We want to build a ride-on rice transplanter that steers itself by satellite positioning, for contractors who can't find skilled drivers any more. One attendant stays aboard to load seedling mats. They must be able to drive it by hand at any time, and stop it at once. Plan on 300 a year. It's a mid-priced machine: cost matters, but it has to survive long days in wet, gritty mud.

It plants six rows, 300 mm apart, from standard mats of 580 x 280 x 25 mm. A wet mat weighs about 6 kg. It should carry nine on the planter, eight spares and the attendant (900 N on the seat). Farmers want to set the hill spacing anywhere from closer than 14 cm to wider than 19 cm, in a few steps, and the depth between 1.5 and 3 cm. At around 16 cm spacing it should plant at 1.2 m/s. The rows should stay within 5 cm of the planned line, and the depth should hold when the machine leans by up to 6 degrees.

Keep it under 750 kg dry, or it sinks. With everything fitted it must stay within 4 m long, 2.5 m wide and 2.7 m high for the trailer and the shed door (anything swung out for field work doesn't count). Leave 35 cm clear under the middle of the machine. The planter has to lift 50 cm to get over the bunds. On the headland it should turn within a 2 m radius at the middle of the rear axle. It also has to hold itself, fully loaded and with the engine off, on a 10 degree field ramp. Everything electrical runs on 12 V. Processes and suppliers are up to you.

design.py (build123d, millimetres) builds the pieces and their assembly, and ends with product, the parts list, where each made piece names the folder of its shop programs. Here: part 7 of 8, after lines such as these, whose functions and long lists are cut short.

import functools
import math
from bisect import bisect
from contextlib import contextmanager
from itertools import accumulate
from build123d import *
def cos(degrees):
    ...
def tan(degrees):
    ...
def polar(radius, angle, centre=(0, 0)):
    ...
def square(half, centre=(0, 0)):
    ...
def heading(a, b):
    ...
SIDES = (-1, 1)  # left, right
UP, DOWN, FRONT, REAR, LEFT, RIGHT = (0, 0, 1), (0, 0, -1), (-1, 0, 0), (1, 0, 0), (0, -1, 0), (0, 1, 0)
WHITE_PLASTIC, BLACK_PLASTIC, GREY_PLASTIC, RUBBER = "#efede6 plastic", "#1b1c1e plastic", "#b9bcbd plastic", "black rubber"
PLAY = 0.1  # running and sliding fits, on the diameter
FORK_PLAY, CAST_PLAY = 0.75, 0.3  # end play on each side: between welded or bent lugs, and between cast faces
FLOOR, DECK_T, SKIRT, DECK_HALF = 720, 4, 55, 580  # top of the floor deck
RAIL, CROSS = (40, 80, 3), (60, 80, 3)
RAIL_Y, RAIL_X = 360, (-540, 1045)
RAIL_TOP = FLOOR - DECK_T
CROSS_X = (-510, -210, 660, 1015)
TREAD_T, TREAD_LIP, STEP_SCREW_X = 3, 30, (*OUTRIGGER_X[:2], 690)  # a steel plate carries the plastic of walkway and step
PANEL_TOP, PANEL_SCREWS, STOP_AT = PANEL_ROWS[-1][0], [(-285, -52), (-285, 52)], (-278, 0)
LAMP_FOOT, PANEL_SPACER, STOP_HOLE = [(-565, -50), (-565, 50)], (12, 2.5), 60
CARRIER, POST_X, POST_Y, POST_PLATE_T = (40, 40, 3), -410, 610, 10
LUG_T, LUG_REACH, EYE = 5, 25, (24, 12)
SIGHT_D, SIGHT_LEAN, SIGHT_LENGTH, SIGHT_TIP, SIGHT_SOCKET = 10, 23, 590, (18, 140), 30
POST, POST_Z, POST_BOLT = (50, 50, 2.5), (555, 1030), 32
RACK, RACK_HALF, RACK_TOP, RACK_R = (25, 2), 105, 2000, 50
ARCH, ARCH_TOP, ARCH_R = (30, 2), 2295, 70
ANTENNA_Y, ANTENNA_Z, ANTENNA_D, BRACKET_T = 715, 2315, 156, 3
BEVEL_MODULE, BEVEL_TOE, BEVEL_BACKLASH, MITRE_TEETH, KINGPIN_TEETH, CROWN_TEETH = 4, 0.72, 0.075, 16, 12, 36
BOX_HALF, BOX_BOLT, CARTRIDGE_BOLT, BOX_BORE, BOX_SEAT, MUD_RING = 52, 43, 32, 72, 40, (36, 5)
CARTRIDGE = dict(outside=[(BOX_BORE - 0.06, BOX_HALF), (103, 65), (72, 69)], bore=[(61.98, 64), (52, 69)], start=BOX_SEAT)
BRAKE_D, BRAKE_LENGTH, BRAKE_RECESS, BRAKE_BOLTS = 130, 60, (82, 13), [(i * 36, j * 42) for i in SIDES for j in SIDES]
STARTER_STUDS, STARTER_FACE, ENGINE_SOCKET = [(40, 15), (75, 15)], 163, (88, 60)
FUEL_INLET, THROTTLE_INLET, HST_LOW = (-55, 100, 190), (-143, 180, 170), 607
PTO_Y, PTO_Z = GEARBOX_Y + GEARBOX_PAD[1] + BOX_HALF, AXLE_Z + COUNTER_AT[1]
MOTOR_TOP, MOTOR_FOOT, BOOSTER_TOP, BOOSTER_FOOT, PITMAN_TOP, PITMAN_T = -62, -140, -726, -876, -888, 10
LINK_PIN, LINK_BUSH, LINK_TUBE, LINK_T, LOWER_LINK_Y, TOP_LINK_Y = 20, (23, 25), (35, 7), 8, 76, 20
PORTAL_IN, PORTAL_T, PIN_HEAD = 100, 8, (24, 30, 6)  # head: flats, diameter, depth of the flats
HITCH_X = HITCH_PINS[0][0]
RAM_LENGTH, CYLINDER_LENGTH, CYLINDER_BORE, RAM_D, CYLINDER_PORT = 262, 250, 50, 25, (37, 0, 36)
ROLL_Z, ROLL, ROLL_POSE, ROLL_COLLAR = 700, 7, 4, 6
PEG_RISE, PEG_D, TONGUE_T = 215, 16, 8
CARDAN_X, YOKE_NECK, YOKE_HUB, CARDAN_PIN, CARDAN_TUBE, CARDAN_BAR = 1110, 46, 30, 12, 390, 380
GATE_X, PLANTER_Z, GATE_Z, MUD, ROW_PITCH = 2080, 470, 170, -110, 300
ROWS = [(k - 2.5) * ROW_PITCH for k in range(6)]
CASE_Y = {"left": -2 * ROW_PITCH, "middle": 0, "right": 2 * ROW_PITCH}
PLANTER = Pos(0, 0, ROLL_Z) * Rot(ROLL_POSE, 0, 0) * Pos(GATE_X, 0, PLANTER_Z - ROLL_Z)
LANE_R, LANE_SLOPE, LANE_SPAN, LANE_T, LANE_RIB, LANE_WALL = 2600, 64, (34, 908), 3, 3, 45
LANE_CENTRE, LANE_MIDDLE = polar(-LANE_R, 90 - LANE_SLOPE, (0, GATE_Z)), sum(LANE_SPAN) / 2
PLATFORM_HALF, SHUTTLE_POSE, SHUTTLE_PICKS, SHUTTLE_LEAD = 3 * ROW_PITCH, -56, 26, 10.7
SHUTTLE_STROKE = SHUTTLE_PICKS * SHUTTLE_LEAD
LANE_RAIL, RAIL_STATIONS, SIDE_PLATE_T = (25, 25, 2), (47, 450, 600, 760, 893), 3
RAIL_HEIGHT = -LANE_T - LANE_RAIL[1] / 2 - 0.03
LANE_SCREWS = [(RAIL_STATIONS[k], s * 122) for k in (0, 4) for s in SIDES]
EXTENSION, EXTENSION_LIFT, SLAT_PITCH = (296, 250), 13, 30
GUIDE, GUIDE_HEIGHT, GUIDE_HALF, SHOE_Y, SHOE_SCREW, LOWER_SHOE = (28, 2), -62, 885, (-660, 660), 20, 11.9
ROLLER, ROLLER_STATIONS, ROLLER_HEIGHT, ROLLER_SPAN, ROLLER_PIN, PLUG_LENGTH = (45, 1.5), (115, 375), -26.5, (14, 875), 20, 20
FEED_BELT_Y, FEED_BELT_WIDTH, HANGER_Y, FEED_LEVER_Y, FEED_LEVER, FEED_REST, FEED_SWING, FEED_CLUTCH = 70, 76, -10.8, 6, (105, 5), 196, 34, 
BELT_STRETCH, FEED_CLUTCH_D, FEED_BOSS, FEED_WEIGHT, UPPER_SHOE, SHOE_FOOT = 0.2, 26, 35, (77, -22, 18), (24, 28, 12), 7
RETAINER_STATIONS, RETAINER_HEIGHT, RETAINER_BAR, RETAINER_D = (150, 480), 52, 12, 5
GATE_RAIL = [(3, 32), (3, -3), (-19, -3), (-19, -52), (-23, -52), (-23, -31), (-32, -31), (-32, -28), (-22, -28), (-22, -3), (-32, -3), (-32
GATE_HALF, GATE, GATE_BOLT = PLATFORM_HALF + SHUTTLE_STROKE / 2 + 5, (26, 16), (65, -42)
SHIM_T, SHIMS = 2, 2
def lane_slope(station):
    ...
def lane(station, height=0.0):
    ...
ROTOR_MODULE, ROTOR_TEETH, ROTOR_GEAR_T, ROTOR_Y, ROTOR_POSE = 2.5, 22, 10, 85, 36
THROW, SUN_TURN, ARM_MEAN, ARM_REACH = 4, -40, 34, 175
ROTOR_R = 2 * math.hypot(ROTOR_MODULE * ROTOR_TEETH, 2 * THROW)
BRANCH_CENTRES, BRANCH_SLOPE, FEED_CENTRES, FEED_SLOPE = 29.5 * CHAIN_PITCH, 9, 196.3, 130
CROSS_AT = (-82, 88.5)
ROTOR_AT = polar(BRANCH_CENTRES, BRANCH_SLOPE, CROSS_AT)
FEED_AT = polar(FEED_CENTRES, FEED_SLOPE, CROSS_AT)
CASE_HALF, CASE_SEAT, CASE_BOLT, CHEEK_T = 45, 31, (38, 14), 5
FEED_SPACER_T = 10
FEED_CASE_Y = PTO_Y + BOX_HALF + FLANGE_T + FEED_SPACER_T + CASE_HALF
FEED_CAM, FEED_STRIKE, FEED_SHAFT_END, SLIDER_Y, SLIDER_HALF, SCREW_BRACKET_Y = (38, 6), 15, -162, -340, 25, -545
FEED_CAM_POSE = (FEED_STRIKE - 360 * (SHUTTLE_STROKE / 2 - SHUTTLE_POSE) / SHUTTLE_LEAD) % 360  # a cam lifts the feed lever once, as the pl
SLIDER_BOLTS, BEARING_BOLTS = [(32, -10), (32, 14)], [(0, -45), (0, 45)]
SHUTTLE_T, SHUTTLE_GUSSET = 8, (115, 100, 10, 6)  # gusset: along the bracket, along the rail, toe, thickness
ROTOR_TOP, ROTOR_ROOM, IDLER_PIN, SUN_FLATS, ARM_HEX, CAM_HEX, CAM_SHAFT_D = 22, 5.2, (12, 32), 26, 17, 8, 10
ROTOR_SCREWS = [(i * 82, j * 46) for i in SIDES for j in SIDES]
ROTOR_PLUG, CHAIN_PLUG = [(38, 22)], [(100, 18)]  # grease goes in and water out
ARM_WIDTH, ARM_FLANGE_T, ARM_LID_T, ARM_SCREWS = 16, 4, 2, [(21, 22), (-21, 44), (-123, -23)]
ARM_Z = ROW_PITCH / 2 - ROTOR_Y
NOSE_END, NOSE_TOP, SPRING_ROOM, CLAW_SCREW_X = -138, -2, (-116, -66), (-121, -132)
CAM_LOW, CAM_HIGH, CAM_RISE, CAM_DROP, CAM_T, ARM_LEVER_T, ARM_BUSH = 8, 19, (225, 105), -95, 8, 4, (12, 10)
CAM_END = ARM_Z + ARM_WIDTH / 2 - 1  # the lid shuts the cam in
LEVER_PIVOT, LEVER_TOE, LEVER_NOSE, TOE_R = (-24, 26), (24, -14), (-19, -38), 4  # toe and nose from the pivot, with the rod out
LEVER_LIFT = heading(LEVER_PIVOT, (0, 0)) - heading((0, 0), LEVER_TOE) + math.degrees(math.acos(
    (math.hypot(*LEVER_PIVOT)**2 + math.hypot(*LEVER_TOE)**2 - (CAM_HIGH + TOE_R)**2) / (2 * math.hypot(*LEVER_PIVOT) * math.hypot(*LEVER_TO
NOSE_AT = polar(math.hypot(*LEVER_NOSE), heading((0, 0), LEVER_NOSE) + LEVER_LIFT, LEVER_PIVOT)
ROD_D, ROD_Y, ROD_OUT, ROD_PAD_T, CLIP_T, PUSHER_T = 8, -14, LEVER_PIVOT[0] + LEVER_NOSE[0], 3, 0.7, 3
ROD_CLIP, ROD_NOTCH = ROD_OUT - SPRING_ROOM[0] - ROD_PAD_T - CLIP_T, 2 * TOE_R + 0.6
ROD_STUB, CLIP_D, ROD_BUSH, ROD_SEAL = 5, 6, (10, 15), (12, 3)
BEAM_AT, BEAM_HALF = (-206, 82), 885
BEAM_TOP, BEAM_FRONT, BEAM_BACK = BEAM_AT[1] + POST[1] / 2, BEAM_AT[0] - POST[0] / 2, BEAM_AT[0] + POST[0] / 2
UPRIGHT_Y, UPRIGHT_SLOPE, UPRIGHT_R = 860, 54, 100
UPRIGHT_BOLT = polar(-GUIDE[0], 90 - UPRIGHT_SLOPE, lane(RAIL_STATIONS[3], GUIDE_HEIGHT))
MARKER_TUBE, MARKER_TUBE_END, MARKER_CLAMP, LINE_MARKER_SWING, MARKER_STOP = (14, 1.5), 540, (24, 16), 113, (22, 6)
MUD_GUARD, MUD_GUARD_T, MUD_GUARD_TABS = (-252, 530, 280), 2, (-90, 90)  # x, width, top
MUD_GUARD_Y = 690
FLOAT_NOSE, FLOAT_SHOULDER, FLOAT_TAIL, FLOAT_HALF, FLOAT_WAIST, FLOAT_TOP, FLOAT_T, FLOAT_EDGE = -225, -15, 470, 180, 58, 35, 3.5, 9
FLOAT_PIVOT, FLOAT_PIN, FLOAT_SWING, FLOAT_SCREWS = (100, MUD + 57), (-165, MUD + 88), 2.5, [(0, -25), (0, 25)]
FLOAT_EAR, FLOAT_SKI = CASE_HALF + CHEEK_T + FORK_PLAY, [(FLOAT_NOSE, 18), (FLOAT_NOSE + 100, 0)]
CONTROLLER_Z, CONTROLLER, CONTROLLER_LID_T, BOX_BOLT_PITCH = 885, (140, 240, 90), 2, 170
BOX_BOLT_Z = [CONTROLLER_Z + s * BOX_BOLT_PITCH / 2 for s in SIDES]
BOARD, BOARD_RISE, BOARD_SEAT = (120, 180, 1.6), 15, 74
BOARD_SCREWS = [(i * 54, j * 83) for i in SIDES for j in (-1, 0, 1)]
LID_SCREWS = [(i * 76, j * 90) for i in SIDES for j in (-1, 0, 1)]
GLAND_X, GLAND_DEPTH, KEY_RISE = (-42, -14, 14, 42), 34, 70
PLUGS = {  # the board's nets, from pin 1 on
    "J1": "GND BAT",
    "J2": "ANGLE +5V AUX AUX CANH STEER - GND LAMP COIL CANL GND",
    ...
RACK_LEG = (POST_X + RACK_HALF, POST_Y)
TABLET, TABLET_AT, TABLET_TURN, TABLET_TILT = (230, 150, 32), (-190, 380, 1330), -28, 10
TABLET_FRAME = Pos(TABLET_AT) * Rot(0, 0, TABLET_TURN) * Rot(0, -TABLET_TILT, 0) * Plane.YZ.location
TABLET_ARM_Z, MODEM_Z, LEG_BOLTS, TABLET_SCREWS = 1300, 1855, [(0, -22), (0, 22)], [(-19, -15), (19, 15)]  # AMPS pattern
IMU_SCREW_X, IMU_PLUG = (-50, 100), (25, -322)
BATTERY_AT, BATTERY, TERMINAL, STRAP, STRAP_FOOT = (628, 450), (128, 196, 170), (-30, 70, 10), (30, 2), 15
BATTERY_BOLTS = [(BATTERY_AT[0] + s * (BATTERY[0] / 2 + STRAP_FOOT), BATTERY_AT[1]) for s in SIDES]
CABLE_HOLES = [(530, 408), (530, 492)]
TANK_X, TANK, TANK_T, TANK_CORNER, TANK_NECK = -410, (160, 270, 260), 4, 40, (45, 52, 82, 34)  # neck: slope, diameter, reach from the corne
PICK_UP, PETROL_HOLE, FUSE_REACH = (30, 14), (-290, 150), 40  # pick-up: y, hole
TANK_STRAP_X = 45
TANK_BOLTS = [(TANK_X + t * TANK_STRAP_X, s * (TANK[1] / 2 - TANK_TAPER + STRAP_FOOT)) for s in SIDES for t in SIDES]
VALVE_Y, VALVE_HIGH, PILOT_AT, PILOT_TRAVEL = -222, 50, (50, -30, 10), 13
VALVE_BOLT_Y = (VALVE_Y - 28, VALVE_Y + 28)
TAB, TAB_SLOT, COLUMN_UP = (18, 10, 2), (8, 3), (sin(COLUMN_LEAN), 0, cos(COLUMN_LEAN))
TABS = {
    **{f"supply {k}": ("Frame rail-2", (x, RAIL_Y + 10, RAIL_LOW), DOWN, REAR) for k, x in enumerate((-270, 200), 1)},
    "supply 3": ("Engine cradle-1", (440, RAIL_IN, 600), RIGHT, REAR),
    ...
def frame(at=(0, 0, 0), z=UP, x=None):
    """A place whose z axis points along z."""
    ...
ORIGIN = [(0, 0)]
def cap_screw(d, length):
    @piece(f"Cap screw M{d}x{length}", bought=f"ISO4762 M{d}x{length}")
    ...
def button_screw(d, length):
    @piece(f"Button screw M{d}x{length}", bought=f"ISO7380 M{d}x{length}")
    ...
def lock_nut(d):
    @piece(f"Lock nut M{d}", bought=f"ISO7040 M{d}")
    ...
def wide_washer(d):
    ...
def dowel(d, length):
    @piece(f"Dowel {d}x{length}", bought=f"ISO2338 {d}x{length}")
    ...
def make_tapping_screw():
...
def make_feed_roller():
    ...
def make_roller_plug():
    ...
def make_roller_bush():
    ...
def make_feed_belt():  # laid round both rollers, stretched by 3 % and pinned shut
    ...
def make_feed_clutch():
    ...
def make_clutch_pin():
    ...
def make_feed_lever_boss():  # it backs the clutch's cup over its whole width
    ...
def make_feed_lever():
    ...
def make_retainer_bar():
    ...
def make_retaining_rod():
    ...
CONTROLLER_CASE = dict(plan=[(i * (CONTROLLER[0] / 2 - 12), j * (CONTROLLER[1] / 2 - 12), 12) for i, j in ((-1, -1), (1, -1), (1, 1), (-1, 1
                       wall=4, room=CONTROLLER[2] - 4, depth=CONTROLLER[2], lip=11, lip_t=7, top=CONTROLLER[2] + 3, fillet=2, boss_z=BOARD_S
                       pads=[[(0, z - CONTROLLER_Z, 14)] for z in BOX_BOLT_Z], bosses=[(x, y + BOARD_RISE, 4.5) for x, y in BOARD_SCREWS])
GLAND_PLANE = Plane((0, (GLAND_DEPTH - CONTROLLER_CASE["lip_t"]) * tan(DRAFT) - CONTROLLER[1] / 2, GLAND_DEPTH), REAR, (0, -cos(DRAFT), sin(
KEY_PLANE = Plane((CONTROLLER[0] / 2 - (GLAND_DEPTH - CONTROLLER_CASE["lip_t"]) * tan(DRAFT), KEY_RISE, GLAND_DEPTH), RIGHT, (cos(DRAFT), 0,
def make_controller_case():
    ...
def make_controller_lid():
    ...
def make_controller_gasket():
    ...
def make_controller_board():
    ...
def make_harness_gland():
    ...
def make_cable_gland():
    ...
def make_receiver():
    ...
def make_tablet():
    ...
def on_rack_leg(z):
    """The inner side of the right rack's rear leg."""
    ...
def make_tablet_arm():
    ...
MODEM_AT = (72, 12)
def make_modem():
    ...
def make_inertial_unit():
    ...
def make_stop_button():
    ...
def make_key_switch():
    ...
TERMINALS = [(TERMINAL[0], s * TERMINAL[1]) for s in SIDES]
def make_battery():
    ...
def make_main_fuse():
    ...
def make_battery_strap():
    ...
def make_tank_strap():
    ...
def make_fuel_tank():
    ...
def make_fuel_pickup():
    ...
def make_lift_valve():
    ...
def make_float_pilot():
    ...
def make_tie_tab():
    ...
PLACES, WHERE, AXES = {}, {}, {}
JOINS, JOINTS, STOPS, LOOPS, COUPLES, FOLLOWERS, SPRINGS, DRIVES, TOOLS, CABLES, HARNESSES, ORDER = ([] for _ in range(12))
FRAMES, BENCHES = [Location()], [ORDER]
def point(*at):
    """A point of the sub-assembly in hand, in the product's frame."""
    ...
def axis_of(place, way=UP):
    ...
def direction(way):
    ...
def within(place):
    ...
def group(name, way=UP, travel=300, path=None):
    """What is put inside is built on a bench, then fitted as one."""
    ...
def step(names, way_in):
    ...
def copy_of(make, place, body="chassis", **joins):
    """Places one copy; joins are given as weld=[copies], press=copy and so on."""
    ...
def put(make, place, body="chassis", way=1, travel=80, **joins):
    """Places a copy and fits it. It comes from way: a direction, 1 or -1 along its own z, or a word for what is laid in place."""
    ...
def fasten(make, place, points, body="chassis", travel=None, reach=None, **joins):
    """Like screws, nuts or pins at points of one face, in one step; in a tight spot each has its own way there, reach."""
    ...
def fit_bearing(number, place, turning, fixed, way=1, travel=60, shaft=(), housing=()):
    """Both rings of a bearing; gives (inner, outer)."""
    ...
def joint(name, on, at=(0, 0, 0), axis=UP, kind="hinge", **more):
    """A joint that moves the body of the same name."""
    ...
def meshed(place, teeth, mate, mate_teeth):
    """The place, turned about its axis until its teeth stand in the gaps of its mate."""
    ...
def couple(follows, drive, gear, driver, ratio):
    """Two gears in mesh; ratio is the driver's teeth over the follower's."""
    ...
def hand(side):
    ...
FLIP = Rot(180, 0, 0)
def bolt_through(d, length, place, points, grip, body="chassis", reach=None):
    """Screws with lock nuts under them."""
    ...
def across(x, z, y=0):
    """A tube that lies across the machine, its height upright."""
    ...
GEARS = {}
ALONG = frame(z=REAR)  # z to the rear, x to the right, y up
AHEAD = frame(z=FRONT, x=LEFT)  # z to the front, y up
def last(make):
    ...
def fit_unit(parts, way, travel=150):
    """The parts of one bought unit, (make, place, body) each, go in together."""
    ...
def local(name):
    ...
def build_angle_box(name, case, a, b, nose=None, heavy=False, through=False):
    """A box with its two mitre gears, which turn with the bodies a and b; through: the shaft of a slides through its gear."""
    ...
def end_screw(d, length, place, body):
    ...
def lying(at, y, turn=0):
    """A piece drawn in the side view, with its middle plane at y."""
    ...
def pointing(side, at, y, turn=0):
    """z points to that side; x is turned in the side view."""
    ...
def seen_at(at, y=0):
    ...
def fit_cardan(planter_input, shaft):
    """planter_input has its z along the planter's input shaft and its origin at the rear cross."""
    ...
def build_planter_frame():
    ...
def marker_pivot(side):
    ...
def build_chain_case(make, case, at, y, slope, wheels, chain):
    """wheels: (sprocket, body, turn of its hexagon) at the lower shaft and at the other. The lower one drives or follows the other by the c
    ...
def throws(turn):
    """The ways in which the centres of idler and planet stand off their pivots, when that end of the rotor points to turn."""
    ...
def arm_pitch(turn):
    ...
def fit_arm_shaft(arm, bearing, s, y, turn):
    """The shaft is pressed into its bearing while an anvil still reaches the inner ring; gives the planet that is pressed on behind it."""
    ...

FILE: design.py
def build_arm(name, rotor, case, s, y, turn):
    """One planting arm of the rotor at y, whose open side faces s."""
    at, middle = polar(ROTOR_R, turn, ROTOR_AT), y + s * ARM_Z
    arm, lever, rod = (f"{part} {name}" for part in ("arm", "lever", "push rod"))
    out, pitch = (0, s, 0), arm_pitch(turn)

    def spot(x, rise):
        return polar(rise, pitch + 90, polar(x, pitch, at))

    forward = seen_at(polar(-1, pitch))
    along_rod = frame(seen_at(spot(NOSE_AT[0], ROD_Y), middle), forward, out)
    joint(lever, arm, seen_at(spot(*LEVER_PIVOT), middle), LEFT, range=[-LEVER_LIFT, 1])
    joint(rod, arm, tuple(along_rod.position), forward, "slide")
    with group(f"body of {arm}", out, 40):
        nose = put(make_arm_body, lying(at, middle, pitch), arm)
        seal = along_rod * Pos(0, 0, NOSE_AT[0] - NOSE_END - ROD_SEAL[1] - 0.5)
        put(make_rod_bush, seal * Pos(0, 0, -ROD_BUSH[1]), arm, travel=25, press=nose)
        put(make_rod_seal, seal, arm, travel=10, press=nose)
        seat = along_rod * Pos(0, 0, NOSE_AT[0] - SPRING_ROOM[1])
        put(make_rod_pad, along_rod * Pos(0, 0, NOSE_AT[0] - SPRING_ROOM[0] - ROD_PAD_T), arm, out, glue=last(make_arm_body))
        spring = put(make_rod_spring, seat, arm, out)
        with group(rod, forward, 130):
            stem = put(make_push_rod, along_rod, rod)
            put(make_pusher, along_rod * Pos(0, 0, ARM_REACH + ROD_OUT - PUSHER_T / 2) * Rot(0, 0, 90 + 90 * s), rod, weld=stem)
        put(make_rod_clip, along_rod * Pos(0, 0, ROD_CLIP) * Rot(0, 0, 180), rod, out, snap=stem)
        claw = frame(seen_at(at, middle), seen_at(polar(1, pitch + 90)), seen_at(polar(1, pitch)))
        put(make_claw, claw, arm)
        fasten(button_screw(4, 8), claw, [(x, 0) for x in CLAW_SCREW_X], arm)
    cam_shaft = put(make_cam_shaft, pointing(s, at, y, turn), rotor, travel=100, press=case)
    cam = put(make_arm_cam, lying(at, y + s * (CAM_END - CAM_T / 2), turn), rotor, out, press=cam_shaft)
    pin = put(make_lever_pin, lying(spot(*LEVER_PIVOT), middle), lever, out)
    rocker = put(make_arm_lever, lying(spot(*LEVER_PIVOT), middle + s * (ARM_LEVER_T / 2 + CAST_PLAY + PLAY), pitch + LEVER_LIFT), lever, out, press=pin)
    put(make_arm_lid, lying(at, middle + s * (ARM_WIDTH + ARM_LID_T) / 2, pitch), arm, out)
    fasten(button_screw(4, 25), pointing(s, at, middle + s * (ARM_WIDTH / 2 + ARM_LID_T), pitch), [(x, -s * rise) for x, rise in ARM_SCREWS], arm)
    FOLLOWERS.append({"joint": lever, "between": [rocker, cam], "toward": -1})
    COUPLES.append({"follows": rod, "drive": lever, "ratio": (ROD_OUT - NOSE_AT[0]) / LEVER_LIFT, "between": [stem, rocker]})  # the mean ratio of a nose in a notch
    SPRINGS.append({"copy": spring, "from": [arm, point(*seat.position)], "to": [rod, point(*(along_rod * Pos(0, 0, ROD_CLIP)).position)]})


def fit_rotor(row, body, case_y, s):
    y, out = case_y + s * ROTOR_Y, (0, s, 0)
    put(make_sun_flange, lying(ROTOR_AT, case_y + s * (CASE_HALF + CHEEK_T / 2), BRANCH_SLOPE), "planter roll", out)
    fasten(cap_screw(8, 20), pointing(s, ROTOR_AT, case_y + s * (CASE_HALF + CHEEK_T), BRANCH_SLOPE), case_bolts((0, 0), 180), "planter roll")
    inward, face = (pointing(t * s, ROTOR_AT, y, ROTOR_POSE) for t in SIDES)
    with group(f"rotor {row}", out, 80):
        inner = put(make_rotor_inner_half, inward, body)
        still, _ = fit_bearing("6806", inward * Pos(0, 0, 6), "planter roll", body, -1, housing=inner)
        sun = put(make_sun_gear, pointing(s, ROTOR_AT, y, SUN_TURN), "planter roll", press=still)
        fasten(dowel(*IDLER_PIN), face * Pos(0, 0, -IDLER_PIN[1] / 2), ROTOR_STATIONS[1::2], body, press=inner)
        ends = {f"{row}{letter}": ROTOR_POSE + half_turn for letter, half_turn in (("a", 0), ("b", 180))}
        idlers = {}
        for name, turn in ends.items():
            idler_at, planet_at = (polar(r, turn, ROTOR_AT) for r in (ROTOR_R / 2, ROTOR_R))
            joint(f"idler {name}", body, seen_at(idler_at, y), LEFT)
            joint(f"arm {name}", body, seen_at(planet_at, y), LEFT)
            idler_turn = throws(turn)[0]
            idlers[name] = put(make_idler_gear, lying(polar(THROW, idler_turn, idler_at), y, idler_turn - 180 / ROTOR_TEETH), f"idler {name}", out)
        with group(f"outer half of rotor {row}", out, 40):
            outer = put(make_rotor_outer_half, face, body)
            rings = {name: fit_bearing("6004", pointing(s, polar(ROTOR_R, turn, ROTOR_AT), y + 6 * s), f"arm {name}", body, -1, housing=outer)[0] for name, turn in ends.items()}
            fasten(button_screw(5, 6), face * Pos(0, 0, ROTOR_CASE["depth"]), ROTOR_PLUG, body)
            for name, turn in ends.items():
                planet = fit_arm_shaft(f"arm {name}", rings[name], s, y, turn)
                FOLLOWERS.append({"joint": f"idler {name}", "between": [idlers[name], sun], "pushed": True})
                FOLLOWERS.append({"joint": f"arm {name}", "between": [planet, idlers[name]], "pushed": True})
        fasten(cap_screw(5, 16), face * Pos(0, 0, ROTOR_CASE["lip_t"] - 1), ROTOR_SCREWS, body)
        for name, turn in ends.items():
            build_arm(name, body, inner, s, y, turn)
    end_screw(8, 20, face * Pos(0, 0, ROTOR_TOP), body)


def fit_branches():
    joint("planter cross shaft", "planter roll", seen_at(CROSS_AT), LEFT)
    for name in ("middle", "left", "right"):
        body, y = f"{name} rotors", CASE_Y[name]
        joint(body, "planter roll", seen_at(ROTOR_AT, y), LEFT)
        with group(f"{name} branch", seen_at(polar(1, -10)), 400):
            wheels = [(make_small_sprocket, "planter cross shaft", 0), (make_small_sprocket, body, ROTOR_POSE)]
            build_chain_case(make_branch_case_half, BRANCH_CASE, CROSS_AT, y, BRANCH_SLOPE, wheels, make_branch_chain)
            put(make_rotor_shaft, lying(ROTOR_AT, y, ROTOR_POSE), body, travel=180)
            for s in SIDES:
                fit_rotor(ROWS.index(y + s * ROW_PITCH / 2) + 1, body, y, s)
        for s in SIDES:
            fasten(cap_screw(8, 20), pointing(s, CROSS_AT, y + s * (CASE_HALF + CHEEK_T), BRANCH_SLOPE), case_bolts((0, 0), 0), "planter roll")


def fit_feed_drive():
    """Gives the place of the cardan's rear cross, and the shaft there."""
    body = "feed shaft"
    joint(body, "planter roll", seen_at(FEED_AT), LEFT)
    joint("planter input", "planter roll", seen_at(FEED_AT, PTO_Y), REAR)
    with group("feed case", seen_at(polar(1, 60)), 400):
        wheels = [(make_large_sprocket, "planter cross shaft", 0), (make_small_sprocket, body, FEED_CAM_POSE)]
        build_chain_case(make_feed_case_half, FEED_CASE, CROSS_AT, FEED_CASE_Y, FEED_SLOPE, wheels, make_feed_chain)
    put(make_feed_case_spacer, lying(CROSS_AT, FEED_CASE_Y - CASE_HALF - FEED_SPACER_T / 2, FEED_SLOPE), "planter roll", DOWN)
    fasten(cap_screw(8, 35), pointing(-1, CROSS_AT, PTO_Y + BOX_HALF, FEED_SLOPE), case_bolts((0, 0), 0), "planter roll")
    cross = put(make_planter_cross_shaft, lying(CROSS_AT, 0), "planter cross shaft", travel=1800)
    for s in SIDES:
        put(make_shaft_collar, pointing(s, CROSS_AT, s * COLLAR_Y), "planter cross shaft", travel=30, clamp=cross)
    box, shaft_place = frame(seen_at(FEED_AT, PTO_Y), FRONT, RIGHT), pointing(-1, FEED_AT, PTO_Y, FEED_CAM_POSE)
    WHERE["feed box"], WHERE["feed a"] = FRAMES[-1] * box, FRAMES[-1] * shaft_place * FLIP
    WHERE["feed b"] = FRAMES[-1] * meshed(box, MITRE_TEETH, "feed a", MITRE_TEETH)
    with group("feed box", LEFT, 100):
        build_angle_box("feed", "planter roll", body, "planter input")
        stub = put(make_planter_input_shaft, local("feed b"), "planter input", press=GEARS["feed b"])
    fasten(cap_screw(8, 120), box * AHEAD * Pos(0, 0, BOX_HALF), square(BOX_BOLT), "planter roll")
    couple(body, "planter input", GEARS["feed a"], GEARS["feed b"], 1)
    with group(body, path=[(0, -235, 0), (300, 0, 400)]):
        shaft = put(make_feed_shaft, shaft_place, body, press=GEARS["feed a"])
        for s in SIDES:
            put(make_feed_cam, lying(FEED_AT, FEED_LEVER_Y + s * (SHUTTLE_STROKE - FEED_CAM[1] + FEED_LEVER[1]) / 2, FEED_CAM_POSE), body, (0, s, 0), 300, weld=shaft)
        put(make_mud_ring, shaft_place * Pos(0, 0, BOX_HALF), body, -1, 240, press=shaft)
    unit = [copy_of(make_traverse_screw, pointing(-1, FEED_AT, 0, FEED_CAM_POSE), body, press=shaft), copy_of(make_traverse_slider, lying(FEED_AT, SLIDER_Y + SHUTTLE_POSE), "shuttle")]
    step(unit, {"path": [direction((0, -25, 0)), direction((-300, 0, 0))]})
    place = pointing(-1, FEED_AT, SCREW_BRACKET_Y - LINK_T / 2)
    step([copy_of(make_flange_bearing_housing, place, "planter roll"), copy_of(make_flange_bearing_insert, place, body, press=unit[0])], {"from": direction(LEFT), "travel": 60})
    fasten(cap_screw(8, 20), place * Pos(0, 0, 11), BEARING_BOLTS, "planter roll")
    ends = [s * SHUTTLE_STROKE / 2 - SHUTTLE_POSE for s in SIDES]
    joint("shuttle", "planter roll", seen_at(lane(RAIL_STATIONS[0])), RIGHT, "slide", range=ends)  # the return grooves of its screw end the stroke
    COUPLES.append({"follows": "shuttle", "drive": body, "ratio": SHUTTLE_LEAD / 360, "between": unit[::-1], "unit": True})  # one way only; it turns back at each end
    return WHERE["feed b"] * Pos(0, 0, CARTRIDGE["outside"][-1][1] + YOKE_HUB + YOKE_NECK + 2), stub


def fit_mat_feed(sides, hanger):
    rollers = []
    for at, body in zip(ROLLERS, ("mat feed", "upper roller")):
        joint(body, "shuttle", seen_at(at), RIGHT)
        put(make_roller_bush, pointing(1, at, HANGER_Y - SIDE_PLATE_T), "shuttle", -1, glue=hanger)
        middle = put(make_clutch_pin if body == "mat feed" else dowel(ROLLER_PIN, 70), pointing(1, at, -35), body)
        if body == "mat feed":
            # Each lift turns the roller on by 27 degrees, or 12 mm of mat, through a one-way clutch; lever and roller are not coupled
            joint("feed lever", "shuttle", seen_at(at, FEED_LEVER_Y), RIGHT, range=[0, FEED_SWING])
            bolt_through(6, 25, pointing(-1, FEED_STOP, HANGER_Y - SIDE_PLATE_T / 2), ORIGIN, SIDE_PLATE_T, "shuttle")
            with group("feed lever", RIGHT, 60):
                lever = put(make_feed_lever, lying(at, FEED_LEVER_Y, FEED_REST), "feed lever")
                boss = put(make_feed_lever_boss, lying(at, FEED_LEVER_Y), "feed lever", weld=lever)
                put(make_feed_clutch, lying(at, FEED_LEVER_Y), "feed lever", press=boss)
            STOPS.append({"joint": "feed lever", "at": 0, "between": [lever, last(cap_screw(6, 25))]})
            FOLLOWERS.append({"joint": "feed lever", "between": [lever, "Feed cam-1", "Feed cam-2", last(cap_screw(6, 25))], "toward": -1})
        for s, side in zip(SIDES, sides):
            with group(f"{hand(s)} half of the {body}", path=[(0, s * 24 + FEED_CLUTCH * (s > 0 and body == "upper roller"), 0), (200, 0, 100)]):
                place = pointing(s, at, -FEED_CLUTCH if s > 0 and body == "upper roller" else 0)
                roller = put(make_feed_roller, place, body)
                put(make_roller_plug, place * Pos(0, 0, ROLLER_SPAN[0]), body, -1, weld=roller, press=middle)
                plug = put(make_roller_plug, place * Pos(0, 0, ROLLER_SPAN[1] - PLUG_LENGTH), body, weld=roller)
            put(make_roller_bush, pointing(-s, at, s * (PLATFORM_HALF + SIDE_PLATE_T + 1.5)), "shuttle", -1, glue=side)
            put(dowel(ROLLER_PIN, 70), pointing(s, at, s * (PLATFORM_HALF - 62)), body, press=plug)
        rollers.append([f"Feed roller-{len(PLACES[make_feed_roller]) - k}" for k in (1, 0)])
    for y in (row + s * FEED_BELT_Y for row in ROWS for s in SIDES):
        belt = put(make_feed_belt, lying(ROLLERS[0], y, heading(*ROLLERS)), "shuttle", "threaded")
        COUPLES.append({"follows": "upper roller", "drive": "mat feed", "between": [rollers[1][y > 0], rollers[0][y > 0]], "belt": belt})


def build_platform():
    body = "shuttle"
    rails = []
    with group("platform frame"):
        sides = [put(make_platform_side, lying((0, 0), -PLATFORM_HALF - SIDE_PLATE_T / 2), body)]
        for station in RAIL_STATIONS:
            turn = Rot(0, 90 * (station == RAIL_STATIONS[3]), 0)
            rails.append(put(make_lane_rail, on_lane(station, RAIL_HEIGHT) * turn * across(0, 0), body, RIGHT, weld=sides[0]))
        sides.append(put(make_platform_side, lying((0, 0), PLATFORM_HALF + SIDE_PLATE_T / 2), body, RIGHT, weld=rails))
        hanger = put(make_roller_hanger, lying((0, 0), HANGER_Y), body, tuple(axis_of(on_lane(250))), 120, weld=rails[:2])
        bracket = put(make_shuttle_bracket, lying((0, 0), SLIDER_Y + SLIDER_HALF + SHUTTLE_T / 2), body, FRONT, weld=rails[:2])
        root = lane(RAIL_STATIONS[0], RAIL_HEIGHT - LANE_RAIL[1] / 2)
        lean = heading(root, tuple(Vector(FEED_AT) + Vector(SLIDER_BOLTS[0])))
        heel = polar(SHUTTLE_GUSSET[3] / 2 / tan(lean + lane_slope(RAIL_STATIONS[0])), lean, root)
        gusset = frame(seen_at(heel, SLIDER_Y + SLIDER_HALF + SHUTTLE_T), seen_at(polar(1, lean + 90)), seen_at(polar(1, lean)))
        put(make_shuttle_gusset, gusset, body, FRONT, weld=[bracket, rails[0]])
    screws = [(0, s * SHOE_SCREW) for s in SIDES]
    for y in SHOE_Y:
        for make, station, turn in ((make_lower_shoe, RAIL_STATIONS[0], 90), (make_upper_shoe, RAIL_STATIONS[3], 180)):
            place = on_lane(station, RAIL_HEIGHT, y) * Rot(0, turn, 0) * Pos(0, 0, LANE_RAIL[0] / 2)
            put(make, place, body)
            fasten(make_tapping_screw, place * Pos(0, 0, SHOE_FOOT), screws, body)
    put(make_guide_tube, lying(lane(RAIL_STATIONS[3], GUIDE_HEIGHT), -SHUTTLE_POSE, 90 - UPRIGHT_SLOPE), "planter roll", travel=1900)
    fit_mat_feed(sides, hanger)
    for row in ROWS:
        put(make_lane, on_lane(LANE_MIDDLE, 0, row), body)
        put(make_lane_extension, on_lane(RAIL_STATIONS[4], 0, row) * Pos(RAIL_STATIONS[4] - LANE_SPAN[1], 0, 0) * Rot(0, EXTENSION_LIFT, 0), body)
    for station, high in ((RAIL_STATIONS[0], 0), (RAIL_STATIONS[4], LANE_T * cos(EXTENSION_LIFT))):
        fasten(make_tapping_screw, on_lane(station, high), [(0, row + y) for row in ROWS for _, y in LANE_SCREWS[:2]], body)
    slope = heading(*RETAINERS)
    with group("mat retainer", seen_at(polar(1, slope - 90))):
        bars = [put(make_retainer_bar, lying(at, 0), body) for at in RETAINERS]
        start = polar((RETAINER_BAR + RETAINER_D) / 2, slope + 90, RETAINERS[0])
        for y in (row + s * FEED_BELT_Y for row in ROWS for s in SIDES):
            put(make_retaining_rod, frame(seen_at(start, y), seen_at(polar(1, slope))), body, FRONT, weld=bars)
    for s in SIDES:
        fasten(cap_screw(6, 16), pointing(s, (0, 0), s * (PLATFORM_HALF + SIDE_PLATE_T)), [(x, -s * z) for x, z in RETAINERS], body)


def fit_floats():
    for name, y in CASE_Y.items():
        body = f"{name} float"
        joint(body, "planter roll", seen_at(FLOAT_PIVOT, y), RIGHT, range=[-FLOAT_SWING, FLOAT_SWING], holds_by="load")
        with group(body, DOWN):
            put(make_float, Pos(0, y, MUD), body)
            for x, _ in (FLOAT_PIVOT, FLOAT_PIN):
                put(make_float_bracket, Pos(x, y, MUD), body)
                fasten(make_tapping_screw, Pos(x, y, MUD + FLOAT_TOP + BRACKET_T), FLOAT_SCREWS, body)
        if name == "middle":
            put(make_cable_eye, lying(FLOAT_PIN, 3.2 - FLOAT_EAR), body, FRONT)
        for at, way in ((FLOAT_PIVOT, [(200, 0, -10), (0, 0, -200)]), (FLOAT_PIN, (-200, 0, 0))):
            fasten(cap_screw(8, 120), pointing(-1, at, y - FLOAT_EAR - BRACKET_T), ORIGIN, body, reach=[way])
            fasten(lock_nut(8), pointing(1, at, y + FLOAT_EAR + BRACKET_T), ORIGIN, body, 16, [way])
        STOPS.extend({"joint": body, "at": s * FLOAT_SWING, "between": [last(cap_screw(8, 120)), GEARS[name + " float guide"]]} for s in SIDES)

def fit_line_marker(s, pins):
    body = f"{hand(s)} line marker"
    with within(marker_pivot(s) * Rot(0, 0, 180)):
        washer = put(make_friction_washer, FLIP, "planter roll", travel=10)
        arm = Pos(0, 0, -2 - EYE[1] / 2)
        with group(body, (0, -s, 0)):
            eye = put(make_rod_eye, arm * Pos(0, 0, -EYE[1] / 2), body)
            tube = put(make_marker_tube, arm * ALONG, body, weld=eye)
            clamp = arm * frame((MARKER_TUBE_END, 0, 0), REAR, DOWN)
            put(make_marker_clamp, clamp, body, weld=tube)
            put(make_line_marker, arm, body, REAR, 520)
            put(make_wing_screw, clamp * Pos(SIGHT_D / 2, 0, MARKER_CLAMP[1] / 2) * ALONG, body)
        bolt_through(8, 35, Pos(0, 0, LUG_T), ORIGIN, EYE[1] + 2 + LUG_T, "planter roll", reach=[(0, -100 * s, 0)])
        joint(body, "planter roll", axis=(0, 0, -s), range=[0, LINE_MARKER_SWING], holds_by=[washer, eye])
    STOPS.extend({"joint": body, "at": at, "between": [tube, pin]} for at, pin in zip((0, LINE_MARKER_SWING), pins))


def fit_planter_guards():
    for s in SIDES:
        lug = GEARS[f"{hand(s)} marker lug"]
        pins = fasten(dowel(MARKER_STOP[1], 20), local(lug) * (FLIP if s > 0 else Pos()) * Pos(0, 0, -LUG_T / 2), [(x, -s * y) for x, y in marker_stops()], "planter roll", press=lug)
        put(make_mud_guard, Pos(0, s * MUD_GUARD_Y, 0), "planter roll", FRONT)
        fasten(button_screw(5, 12), Pos(BEAM_AT[0], s * MUD_GUARD_Y, BEAM_TOP + MUD_GUARD_T), [(0, y) for y in MUD_GUARD_TABS], "planter roll", reach=[(200, 0, 400)] * 2)
        fit_line_marker(s, pins)


def fit_planter():
    joint("planter roll", "hitch", (HITCH_X, 0, ROLL_Z), REAR, range=[s * ROLL - ROLL_POSE for s in SIDES], holds_by="load", after={"lift": 0})
    with group("planter", REAR, 900), within(PLANTER):
        build_planter_frame()
        fit_branches()
        cardan_end = fit_feed_drive()
        fit_planter_guards()
        fit_floats()
        lugs = [(0, y + s * GATE_BOLT[0]) for y in CASE_Y.values() for s in SIDES]
        for k in reversed(range(SHIMS)):
            fasten(make_bite_shim, on_lane(0) * frame((GATE_RAIL[2][0] + k * SHIM_T, 0, GATE_BOLT[1]), FRONT, UP), lugs, "planter roll")
        put(make_gate_rail, on_lane(0), "planter roll", tuple(axis_of(on_lane(0), FRONT)), 60)
        fasten(cap_screw(6, 20), on_lane(0) * frame((GATE_RAIL[4][0], 0, GATE_BOLT[1]), FRONT, UP), lugs, "planter roll")
        with group("platform", path=[tuple(axis_of(on_lane(30), FRONT) * 15), tuple(axis_of(on_lane(400)) * 60), (200, 0, 600)]), within(Pos(0, SHUTTLE_POSE, 0)):
            build_platform()
        under = Pos(seen_at(UPRIGHT_BOLT)) * Rot(0, UPRIGHT_SLOPE + 180, 0) * Pos(0, 0, GUIDE[0] / 2)
        bolt_through(6, 65, under, [(0, s * UPRIGHT_Y) for s in SIDES], 2 * GUIDE[0], "planter roll", [[seen_at(polar(-80, -UPRIGHT_SLOPE)), (-200, 0, 0)]] * 2)
        fasten(cap_screw(6, 20), pointing(1, FEED_AT, SHUTTLE_POSE + SLIDER_Y + SLIDER_HALF + SHUTTLE_T), [(x, -z) for x, z in SLIDER_BOLTS], "shuttle", reach=[(-300, 0, -150), (-300, 0, 150)])
    hitching = ORDER.pop()
    fit_cardan(*cardan_end)
    ORDER.append(hitching)
    nose = Pos(HITCH_X - CROSS[0] / 2, 0, ROLL_Z) * AHEAD
    put(wide_washer(20), nose, "planter roll", travel=40)
    put(lock_nut(20), nose * Pos(0, 0, wide_washer(20).thickness), "planter roll", travel=40)
    for s, make in zip(SIDES, (make_left_roll_spring, make_right_roll_spring)):
        seat = pointing(-s, (HITCH_X, ROLL_Z + PEG_RISE), s * PORTAL_IN)
        spring = put(make, seat, "hitch", FRONT, 60)
        SPRINGS.append({"copy": spring, "from": ["hitch", list(seat.position)], "to": ["planter roll", list((seat * Pos(0, 0, make().bounding_box().size.Z)).position)]})


CONTROLLER_FRAME = Pos(POST_X - POST[0] / 2 - CONTROLLER_CASE["top"], POST_Y, CONTROLLER_Z) * ALONG


def fit_stop_button():
    put(make_stop_button, Pos(*STOP_AT, PANEL_TOP), snap=last(make_meter_panel))


def fit_lift_valve():
    place = Pos(CROSS_X[2], VALVE_Y, RAIL_TOP)
    unit = fit_unit([(make_lift_valve, place, "chassis"), (make_float_pilot, place * Pos(PILOT_AT), "float pilot")], UP, 80)
    joint("float pilot", "chassis", tuple(WHERE[unit[1]].position), FRONT, "slide", range=[-PILOT_TRAVEL, PILOT_TRAVEL])
    STOPS.extend({"joint": "float pilot", "at": s * PILOT_TRAVEL, "between": unit[::-1]} for s in SIDES)
    fasten(cap_screw(6, 65), Pos(CROSS_X[2], 0, RAIL_TOP + VALVE_HIGH), [(0, y) for y in VALVE_BOLT_Y])


def fit_deck_units():
    put(make_battery, Pos(*BATTERY_AT, FLOOR))
    put(make_battery_strap, Pos(*BATTERY_AT, FLOOR), travel=200)
    posts = Pos(*BATTERY_AT, FLOOR + BATTERY[2] + TERMINAL[2])
    put(make_main_fuse, posts * Pos(*TERMINALS[0]))
    fasten(cap_screw(6, 10), posts, [(*TERMINALS[0], 2), TERMINALS[1], (TERMINALS[0][0] + FUSE_REACH, TERMINALS[0][1], 14)])
    tank = put(make_fuel_tank, Pos(TANK_X, 0, FLOOR) * ALONG, way=UP)
    for s in SIDES:
        put(make_tank_strap, Pos(TANK_X + s * TANK_STRAP_X, 0, FLOOR) * Rot(0, 0, 90), travel=300)
    put(make_fuel_pickup, Pos(TANK_X, PICK_UP[0], FLOOR + TANK[2]), travel=270, press=tank)
    bolt_through(6, 16, Pos(0, 0, FLOOR + STRAP[1]), TANK_BOLTS, STRAP[1] + DECK_T)
    bolt_through(6, 20, Pos(0, 0, FLOOR + STRAP[1]), BATTERY_BOLTS, STRAP[1] + DECK_T + TREAD_T)
    put(make_headlamp, Pos())
    bolt_through(6, 20, Pos(0, 0, FLOOR + 4), LAMP_FOOT, 4 + DECK_T)


def fit_guidance_kit():
    put(make_inertial_unit, Pos(0, -RAIL_Y, FLOOR))
    fasten(button_screw(5, 12), Pos(0, -RAIL_Y, FLOOR + 3), [(x, 0) for x in IMU_SCREW_X])
    with within(CONTROLLER_FRAME):
        with group("controller", DOWN):
            put(make_controller_case, Pos())
            board = Pos(0, BOARD_RISE, BOARD_SEAT) * Rot(0, 180, 0)
            put(make_controller_board, board, travel=100)
            fasten(cap_screw(3, 8), board * Pos(0, 0, BOARD[2]), BOARD_SCREWS, travel=100)
            fasten(make_harness_gland, GLAND_PLANE.location, [(x, 0) for x in GLAND_X[:3]])
            fasten(make_cable_gland, GLAND_PLANE.location, [(GLAND_X[3], 0)])
            put(make_key_switch, KEY_PLANE.location, snap=last(make_controller_case))
        behind = Pos(0, 0, CONTROLLER_CASE["top"] + POST[0])
        put(make_receiver, behind)
        fasten(cap_screw(6, 65), behind * Pos(0, 0, 3), [(0, z - CONTROLLER_Z) for z in BOX_BOLT_Z])
    with group("tablet", LEFT, 60):
        put(make_tablet, TABLET_FRAME)
        put(make_tablet_arm, on_rack_leg(TABLET_ARM_Z), way=tuple(-axis_of(TABLET_FRAME)))
        fasten(button_screw(4, 8), TABLET_FRAME * Pos(0, 0, -2) * FLIP, [(x, -y) for x, y in TABLET_SCREWS])
    put(make_modem, on_rack_leg(MODEM_Z))
    for z in (TABLET_ARM_Z, MODEM_Z):
        GEARS["wiring"], _ = fasten(cap_screw(6, 35), on_rack_leg(z) * Pos(0, 0, -RACK[0]) * FLIP, LEG_BOLTS)


def close_the_controller():
    put(make_controller_gasket, CONTROLLER_FRAME * FLIP)
    put(make_controller_lid, CONTROLLER_FRAME * FLIP * Pos(0, 0, 1))
    fasten(button_screw(4, 12), CONTROLLER_FRAME * FLIP * Pos(0, 0, 1 + CONTROLLER_LID_T), LID_SCREWS)


WIRE_COLOURS = {"GND": "black", "+5V": "orange", "ANGLE": "white", "HEIGHT": "white", "COIL": "violet", "LAMP": "blue", "START": "grey",
                "RAISE": "blue", "LOWER": "brown", "CLUTCH": "violet", "BRAKE": "pink", "CANH": "yellow", "CANL": "green"}
CAN_SOCKET = "- AUX GND CANH CANL"  # M12, CiA 303-1


def at_on(name, *at):
    """A point of a copy, in the product's frame."""
    return list((WHERE[name] * Pos(*at)).position)


def socket_on(name, by, at, out, row=None, **more):
    """at, out and row are in the piece's own coordinates."""
    ways = {word: list(axis_of(WHERE[name], way)) for word, way in (("out", out), ("row", row)) if way}
    return {"on": name, "by": by, "at": at_on(name, *at), **ways, **more}


def board_plug(plug, **more):
    return {"board": last(make_controller_board), "ref": plug, "fitted_in_place": True, **more}


def gland(name):
    return {"by": name, "at": at_on(name, 0, 0, 15), "along": list(axis_of(WHERE[name]))}


def tie(name, at, along):
    return {"tie": name, "at": list(at), "along": list(along)}


def weld_tie_tabs(hosts):
    for name, (host, foot, out, along) in TABS.items():
        if host in hosts:
            GEARS["tab " + name] = put(make_tie_tab, frame(foot, Vector(along).cross(Vector(out)), along), way=out, travel=20, weld=host)


def tabs(d, *names):
    """A bundle of d, tied to each of these tabs."""
    return {name: tie(GEARS["tab " + name], at_on(GEARS["tab " + name], 0, TAB[1] + d / 2), TABS[name][3]) for name in names}


def sleeved(*via):
    return {"via": via, "cover": "sleeve"}


def can_pair(start, end, pins):
    cores = [[net, str(a), str(b), WIRE_COLOURS[net], 0.1] for net, (a, b) in zip(("CANH", "CANL"), pins)]
    return {"kind": "2x0.35 twisted pair", "d": 2.8, "from": start, "to": end, "cores": cores}


def from_the_board(plug, loads):
    """loads: the nets on each end's pins, the wire's size and its amps. Each wire takes the plug's first free pin of its net."""
    free, wires, cables = PLUGS[plug].split(), [], []
    for end, (nets, size, amps) in loads.items():
        pins = {}
        for pin, net in enumerate(nets.split(), 1):
            if net != "-":
                pins[net] = (free.index(net) + 1, pin)
                free[free.index(net)] = "-"
        if "CANH" in pins:
            cables.append(can_pair("board", end, [pins.pop("CANH"), pins.pop("CANL")]))
        wires += [[net, f"board.{a}", f"{end}.{b}", f"{size} {WIRE_COLOURS.get(net, 'red')}", amps] for net, (a, b) in pins.items()]
    return {"wires": wires, "cables": cables}


def harness(name, **words):
    HARNESSES.append({"name": name, "after": GEARS["wiring"], **words})


def lay_power():
    def terminal(k, out):
        return socket_on("Battery-1", "ring M6", (*TERMINALS[k], BATTERY[2] + TERMINAL[2] + 2 * (k == 0)), out, UP)

    harness("Supply",
            ends={"board": board_plug("J1", mm2=4), "plus": socket_on("Main fuse-1", "ring M6", (FUSE_REACH, 0, 14), LEFT, UP), "minus": terminal(1, FRONT)},
            holds={"gland": gland("Harness gland-1"), "carrier": tie("Front carrier-1", (-435, 480, 589), LEFT), "fork": {"at": (540, 412, 790), "along": UP},
                   **tabs(9, "supply 1", "supply 2", "supply 3")},
            runs=[["board", 120, "gland"],
                  sleeved("gland", 245, (-480, 560, 620), "carrier", 240, (-410, 420, 570), (-340, 402, 600), "supply 1", 490, (-100, 388, 625), (100, 388, 625), "supply 2", 250, "supply 3", 280,
                          (515, 395, 620), (*CABLE_HOLES[0], FLOOR), "fork"),
                  ["fork", 255, (548, 370, 880), (590, 325, 912), "plus"], ["fork", 185, (554, 510, 875), "minus"]],
            wires=[["BAT", "board.2", "plus.1", "4 mm2 red", 21], ["GND", "board.1", "minus.1", "4 mm2 black", 21]])
    harness("Starter",
            ends={"plus": terminal(0, RIGHT), "minus": terminal(1, LEFT),
                  **{end: socket_on("Engine-1", "ring M6", (STARTER_FACE, *at), DOWN, REAR) for end, at in zip(("starter", "earth"), STARTER_STUDS)}},
            holds={"fork": {"at": (546, 460, 850), "along": UP}, **tabs(15.4, "starter 1", "starter 2")},
            runs=[["plus", 130, (575, 435, 905), "fork"], ["minus", 120, (575, 470, 905), "fork"],
                  sleeved("fork", 375, (*CABLE_HOLES[1], FLOOR), (570, 460, 630), "starter 1", 180, "starter 2"),
                  ["starter 2", 220, (620, 70, 635), "starter"], ["starter 2", 185, (620, 100, 640), "earth"]],
            wires=[["BAT", "plus.1", "starter.1", "16 mm2 red", 20], ["GND", "minus.1", "earth.1", "16 mm2 black", 20]])
    harness("Key",
            ends={"board": board_plug("J5"), "key": socket_on("Key switch-1", "spade 4.8", (0, 0, -50), DOWN, REAR, pitch=10)},
            runs=[["board", 60, "key"]], **from_the_board("J5", {"key": ("KEY AUX", "0.5 mm2", 3.6)}))


def lay_column_harness():
    harness("Column",
            ends={"board": board_plug("J2"),
                  "encoder": socket_on("Steering encoder-1", "Superseal 3", (34, 0, 11), REAR, RIGHT),
                  "lamp": socket_on("Headlamp-1", "Superseal 2", (-543, 65, 800), RIGHT, UP),
                  "stop": socket_on("Stop button-1", "spade 4.8", (0, 0, -50), DOWN, RIGHT, pitch=10),
                  "motor": socket_on("Steering motor-1", "Deutsch 4", (0, 100, MOTOR_FOOT + 34), RIGHT, REAR)},
            holds={"gland": gland("Harness gland-2"), **{f"carrier {k}": tie("Front carrier-1", (-436, y, 601), LEFT) for k, y in enumerate((460, 200), 1)},
                   **tabs(8, "column 1", "column 2", "column 3")},
            runs=[["board", 120, "gland"],
                  sleeved("gland", 270, (-475, 575, 630), "carrier 1", 270, "carrier 2", 350, (-420, 120, 655), (-320, 75, 702), (-294, 48, 725), "column 1", 145, "column 2", 145, "column 3"),
                  sleeved("carrier 2", 325, (-420, 110, 560), (-320, 60, 480), "encoder"),
                  sleeved("column 1", 450, (-270, 90, 850), (-340, 155, 820), (-490, 150, 800), "lamp"),
                  sleeved("column 3", 215, (-200, 35, 1100), (-270, 0, 1130), "stop"),
                  sleeved("column 3", 300, (-135, 90, 1160), (-105, 160, 1230), "motor")],
            **from_the_board("J2", {"encoder": ("+5V ANGLE GND", "0.5 mm2", 0.02), "lamp": ("AUX LAMP", "0.5 mm2", 1.5), "stop": ("AUX COIL", "0.5 mm2", 0.1),
                                    "motor": ("STEER GND CANH CANL", "AWG16", 7)}))


def lay_chassis_harness():
    harness("Chassis",
            ends={"board": board_plug("J3"),
                  "servo": socket_on("Speed servo-1", "Deutsch 4", (0, 0, -104), DOWN, REAR),
                  "inertial": socket_on("Inertial unit-1", "M12 5", (IMU_PLUG[0], IMU_PLUG[1] + RAIL_Y, 0), DOWN),
                  "engine": socket_on("Engine-1", "Deutsch 2", seen_at(ENGINE_SOCKET, 228), RIGHT, UP),
                  "valve": socket_on("Lift valve-1", "Deutsch 3", (0, 12, VALVE_HIGH + 21), RIGHT, REAR),
                  "sensor": socket_on("Lift cylinder-1", "Superseal 3", (45, 33, 0), FRONT, UP),
                  "clutch": socket_on("Clutch field-1", "Superseal 2", (0, 62, 26), RIGHT, REAR),
                  "brake": socket_on("Brake body-1", "Deutsch 2", (0, 68, 36), RIGHT, UP)},
            holds={"gland": gland("Harness gland-3"), "carrier": tie("Front carrier-1", (-436, 420, 614), LEFT),
                   "fork": {"at": (610, 255, 730), "along": REAR},
                   **tabs(10.2, "rail 1", "rail 2"), **tabs(7.8, "rail 3", "member 1", "member 2"), **tabs(5.8, "seat", "rail 4", "rear")},
            runs=[["board", 120, "gland"],
                  sleeved("gland", 320, (-465, 590, 630), (-440, 500, 614), "carrier", 245, (-445, 335, 620), (-410, 305, 640), "rail 1", 233, (-210, 325, 627), "rail 2", 390, "rail 3", 370, (500, 270, 700), "fork"),
                  sleeved("rail 2", 255, (-70, 290, 650), (-140, 230, 662), "member 1", 340, "member 2"),
                  sleeved("member 2", 165, (-140, -262, 665), "servo"),
                  sleeved("member 2", 335, (-140, -310, 655), (-10, -322, 640), "inertial"),
                  sleeved("fork", 100, (560, 272, 755), "engine"),
                  sleeved("fork", 155, (655, 215, 724), "seat"),
                  sleeved("seat", 205, (665, 60, 760), (680, 15, 805), "sensor"),
                  sleeved("seat", 345, (645, 60, 765), (640, -30, 775), (655, -100, 787), "valve"),
                  sleeved("fork", 270, (750, 258, 725), "rail 4"),
                  sleeved("rail 4", 165, (920, 285, 730), "clutch"),
                  sleeved("rail 4", 290, (965, 300, 705), "rear", 205, (950, 50, 700), "brake")],
            **from_the_board("J3", {"servo": ("DRIVE GND CANH CANL", "0.5 mm2", 2.5), "engine": ("DRIVE START", "0.5 mm2", 1.3), "valve": ("LIFT RAISE LOWER", "0.5 mm2", 2),
                                    "clutch": ("LIFT CLUTCH", "0.5 mm2", 2.5), "brake": ("HOLD BRAKE", "0.5 mm2", 2), "sensor": ("+5V HEIGHT GND", "0.5 mm2", 0.02),
                                    "inertial": (CAN_SOCKET, "0.5 mm2", 0.1)}))


def lay_guidance_cables():
    def on_receiver(by, x, z):
        return socket_on("Receiver-1", by, (x, 70, z), RIGHT)

    hoop, bar, (leg_x, leg_y) = "Rack hoop-2", "Antenna bar-1", RACK_LEG
    cores = [[net, str(pin), str(CAN_SOCKET.split().index(net) + 1), WIRE_COLOURS.get(net, "red"), 0.1 if "CAN" in net else 1.9] for pin, net in enumerate(PLUGS["J4"].split(), 1)]
    harness("Receiver",
            ends={"board": board_plug("J4"), "receiver": socket_on("Receiver-1", "M12 5", (42, -70, 20), LEFT)}, holds={"gland": gland("Cable gland-1")},
            runs=[["board", 120, "gland", 240, (-430, 652, 680), "receiver"]],
            cables=[{"kind": "4x0.5 twisted pair cable", "d": 6, "from": "board", "to": "receiver", "cores": cores}])
    harness("Tablet",
            ends={"receiver": on_receiver("M12 5", 42, 24), "tablet": socket_on("Tablet-1", "M12 5", (70, -TABLET[1] / 2, TABLET[2] / 2), LEFT)},
            holds={"leg": tie(hoop, (leg_x + 16, leg_y, 1110), UP)},
            runs=[["receiver", 180, (-320, 655, 1050), (-285, 640, 1080), "leg", 310, (-240, 530, 1170), "tablet"]],
            cables=[{"kind": "CAN and supply cable", "d": 6, "from": "receiver", "to": "tablet", "amps": 1.3}])
    harness("Mast",
            ends={"modem in": on_receiver("M12 5", -32, 36), "left in": on_receiver("SMA", -47, 12), "right in": on_receiver("SMA", -32, 12),
                  "modem": socket_on("Modem-1", "M12 5", (MODEM_AT[0], -10, MODEM_AT[1]), LEFT),
                  **{hand(s): socket_on(f"Antenna-{k}", "BNC", (50, 0, 6), DOWN) for k, s in enumerate(SIDES, 1)}},
            holds={**{f"leg {k}": tie(hoop, (leg_x - 12, leg_y - 15, z), UP) for k, z in enumerate((1170, 1420, 1680), 1)},
                   "mast": tie(bar, (POST_X + 20, leg_y, 2100), UP),
                   **{f"bar {k}": tie(bar, (POST_X + 18, y, ARCH_TOP), LEFT) for k, y in enumerate((480, 160, -160, -480), 1)}},
            runs=[["modem in", 195, "leg 1"], ["left in", 225, "leg 1"], ["right in", 235, "leg 1"],
                  {"via": ["leg 1", 260, (-328, 592, 1300), "leg 2", 264, "leg 3", 450, (-328, 592, 1860), (-350, 585, 2010), "mast"], "cover": "spiral"},
                  ["leg 3", 165, "modem"], ["mast", 240, (-365, 690, 2210), "right"],
                  ["mast", 310, (-392, 590, 2275), "bar 1", 322, "bar 2", 322, "bar 3", 322, "bar 4", 310, (-380, -600, 2245), (-364, -675, 2225), "left"]],
            cables=[{"kind": "serial and supply cable", "d": 5, "from": "modem in", "to": "modem", "amps": 0.3},
                    *({"kind": "coax", "d": 5, "from": f"{hand(s)} in", "to": hand(s)} for s in SIDES)])


def hose(name, kind, start, end, *way):
    """start and end: copy, point and way out, in the product's frame; way: lengths, points and tabs between them."""
    ends = {key: {"on": on, "by": "fitting", "at": list(at), "out": out} for key, (on, at, out) in (("from", start), ("to", end))}
    outside, bore = kind
    harness(name, ends=ends, holds=tabs(outside, *(spot for spot in way if spot in TABS)), runs=[["from", *way, "to"]],
            cables=[{"kind": f"black rubber hose {outside}x{bore}", "d": outside, "from": "from", "to": "to"}])


def lay_hoses():
    oil, pilot, petrol, pump = (12, 6), (8, 4), (9, 5), "Hydrostatic unit-1"
    booster = [("Steering booster-1", at_on("Steering booster-1", x, -60, BOOSTER_TOP - 55), LEFT) for x in (13, -13)]
    valve = [("Lift valve-1", at_on("Lift valve-1", x, 38, z), RIGHT) for x, z in ((0, 38), (-18, 16), (18, 16))]
    hose("Pressure hose", oil, booster[0], (pump, (88, -10, 685), FRONT), 140, "pressure", 335, (-60, -60, 660))
    hose("Carry-over hose", oil, booster[1], valve[0], 190, "carry-over 1", 560, (-60, -290, 600), (60, -325, 595), "carry-over 2", 780, (560, -280, 660), (590, -200, 615), (600, -95, 640), (612, -75, 735))
    hose("Return hose", oil, valve[1], (pump, (250, -30, 706), UP), 790, (640, -115, 742), (605, -120, 790), (585, -200, 795), (450, -230, 795), (310, -200, 795), (258, -90, 785))
    hose("Cylinder hose", oil, valve[2], ("Lift cylinder-1", at_on("Lift cylinder-1", *CYLINDER_PORT), LEFT), 195)
    brake = [("Brake body-1", at_on("Brake body-1", 50, z, BRAKE_LENGTH), FRONT) for z in (12, -12)]
    hose("Brake feed hose", pilot, (pump, (275, -62, 625), REAR), brake[0], 345, (312, -64, 580), (350, -64, 535), "brake feed", 405, (600, -64, 570), (660, -64, 602), (760, -60, 590))
    hose("Brake drain hose", pilot, (pump, (112, -74, 622), LEFT), brake[1], 525, (160, -150, 580), (330, -115, 538), "brake drain", 415, (600, -88, 570), (660, -84, 602), (760, -75, 575))
    # The petrol runs down the right side, and comes no nearer to the silencer than 180 mm
    hose("Petrol hose", petrol, ("Fuel pickup-1", at_on("Fuel pickup-1", 0, 0, 16), UP), ("Engine-1", at_on("Engine-1", *FUEL_INLET), FRONT),
         685, (-375, 50, 1055), (-310, 110, 960), (*PETROL_HOLE, 780), (*PETROL_HOLE, 700), (-280, 225, 650), "petrol 1", 435, (-100, 275, 625), (20, 295, 688), "petrol 2", 455, (260, 255, 735), (280, 120, 840))


def control_cable(wire, first, *sheath, last=None):
    """A sheath through (body, point, way), and its wire, which runs on to where it is hooked."""
    CABLES.append({"d": 6, "finish": RUBBER, "through": [list(spot) for spot in sheath]})
    if first or last:
        CABLES.append({"d": wire, "finish": "steel", "through": [list(spot) for spot in (first, *sheath, last) if spot]})


def on_chassis(*spots):
    return [("chassis", *spot) for spot in spots]
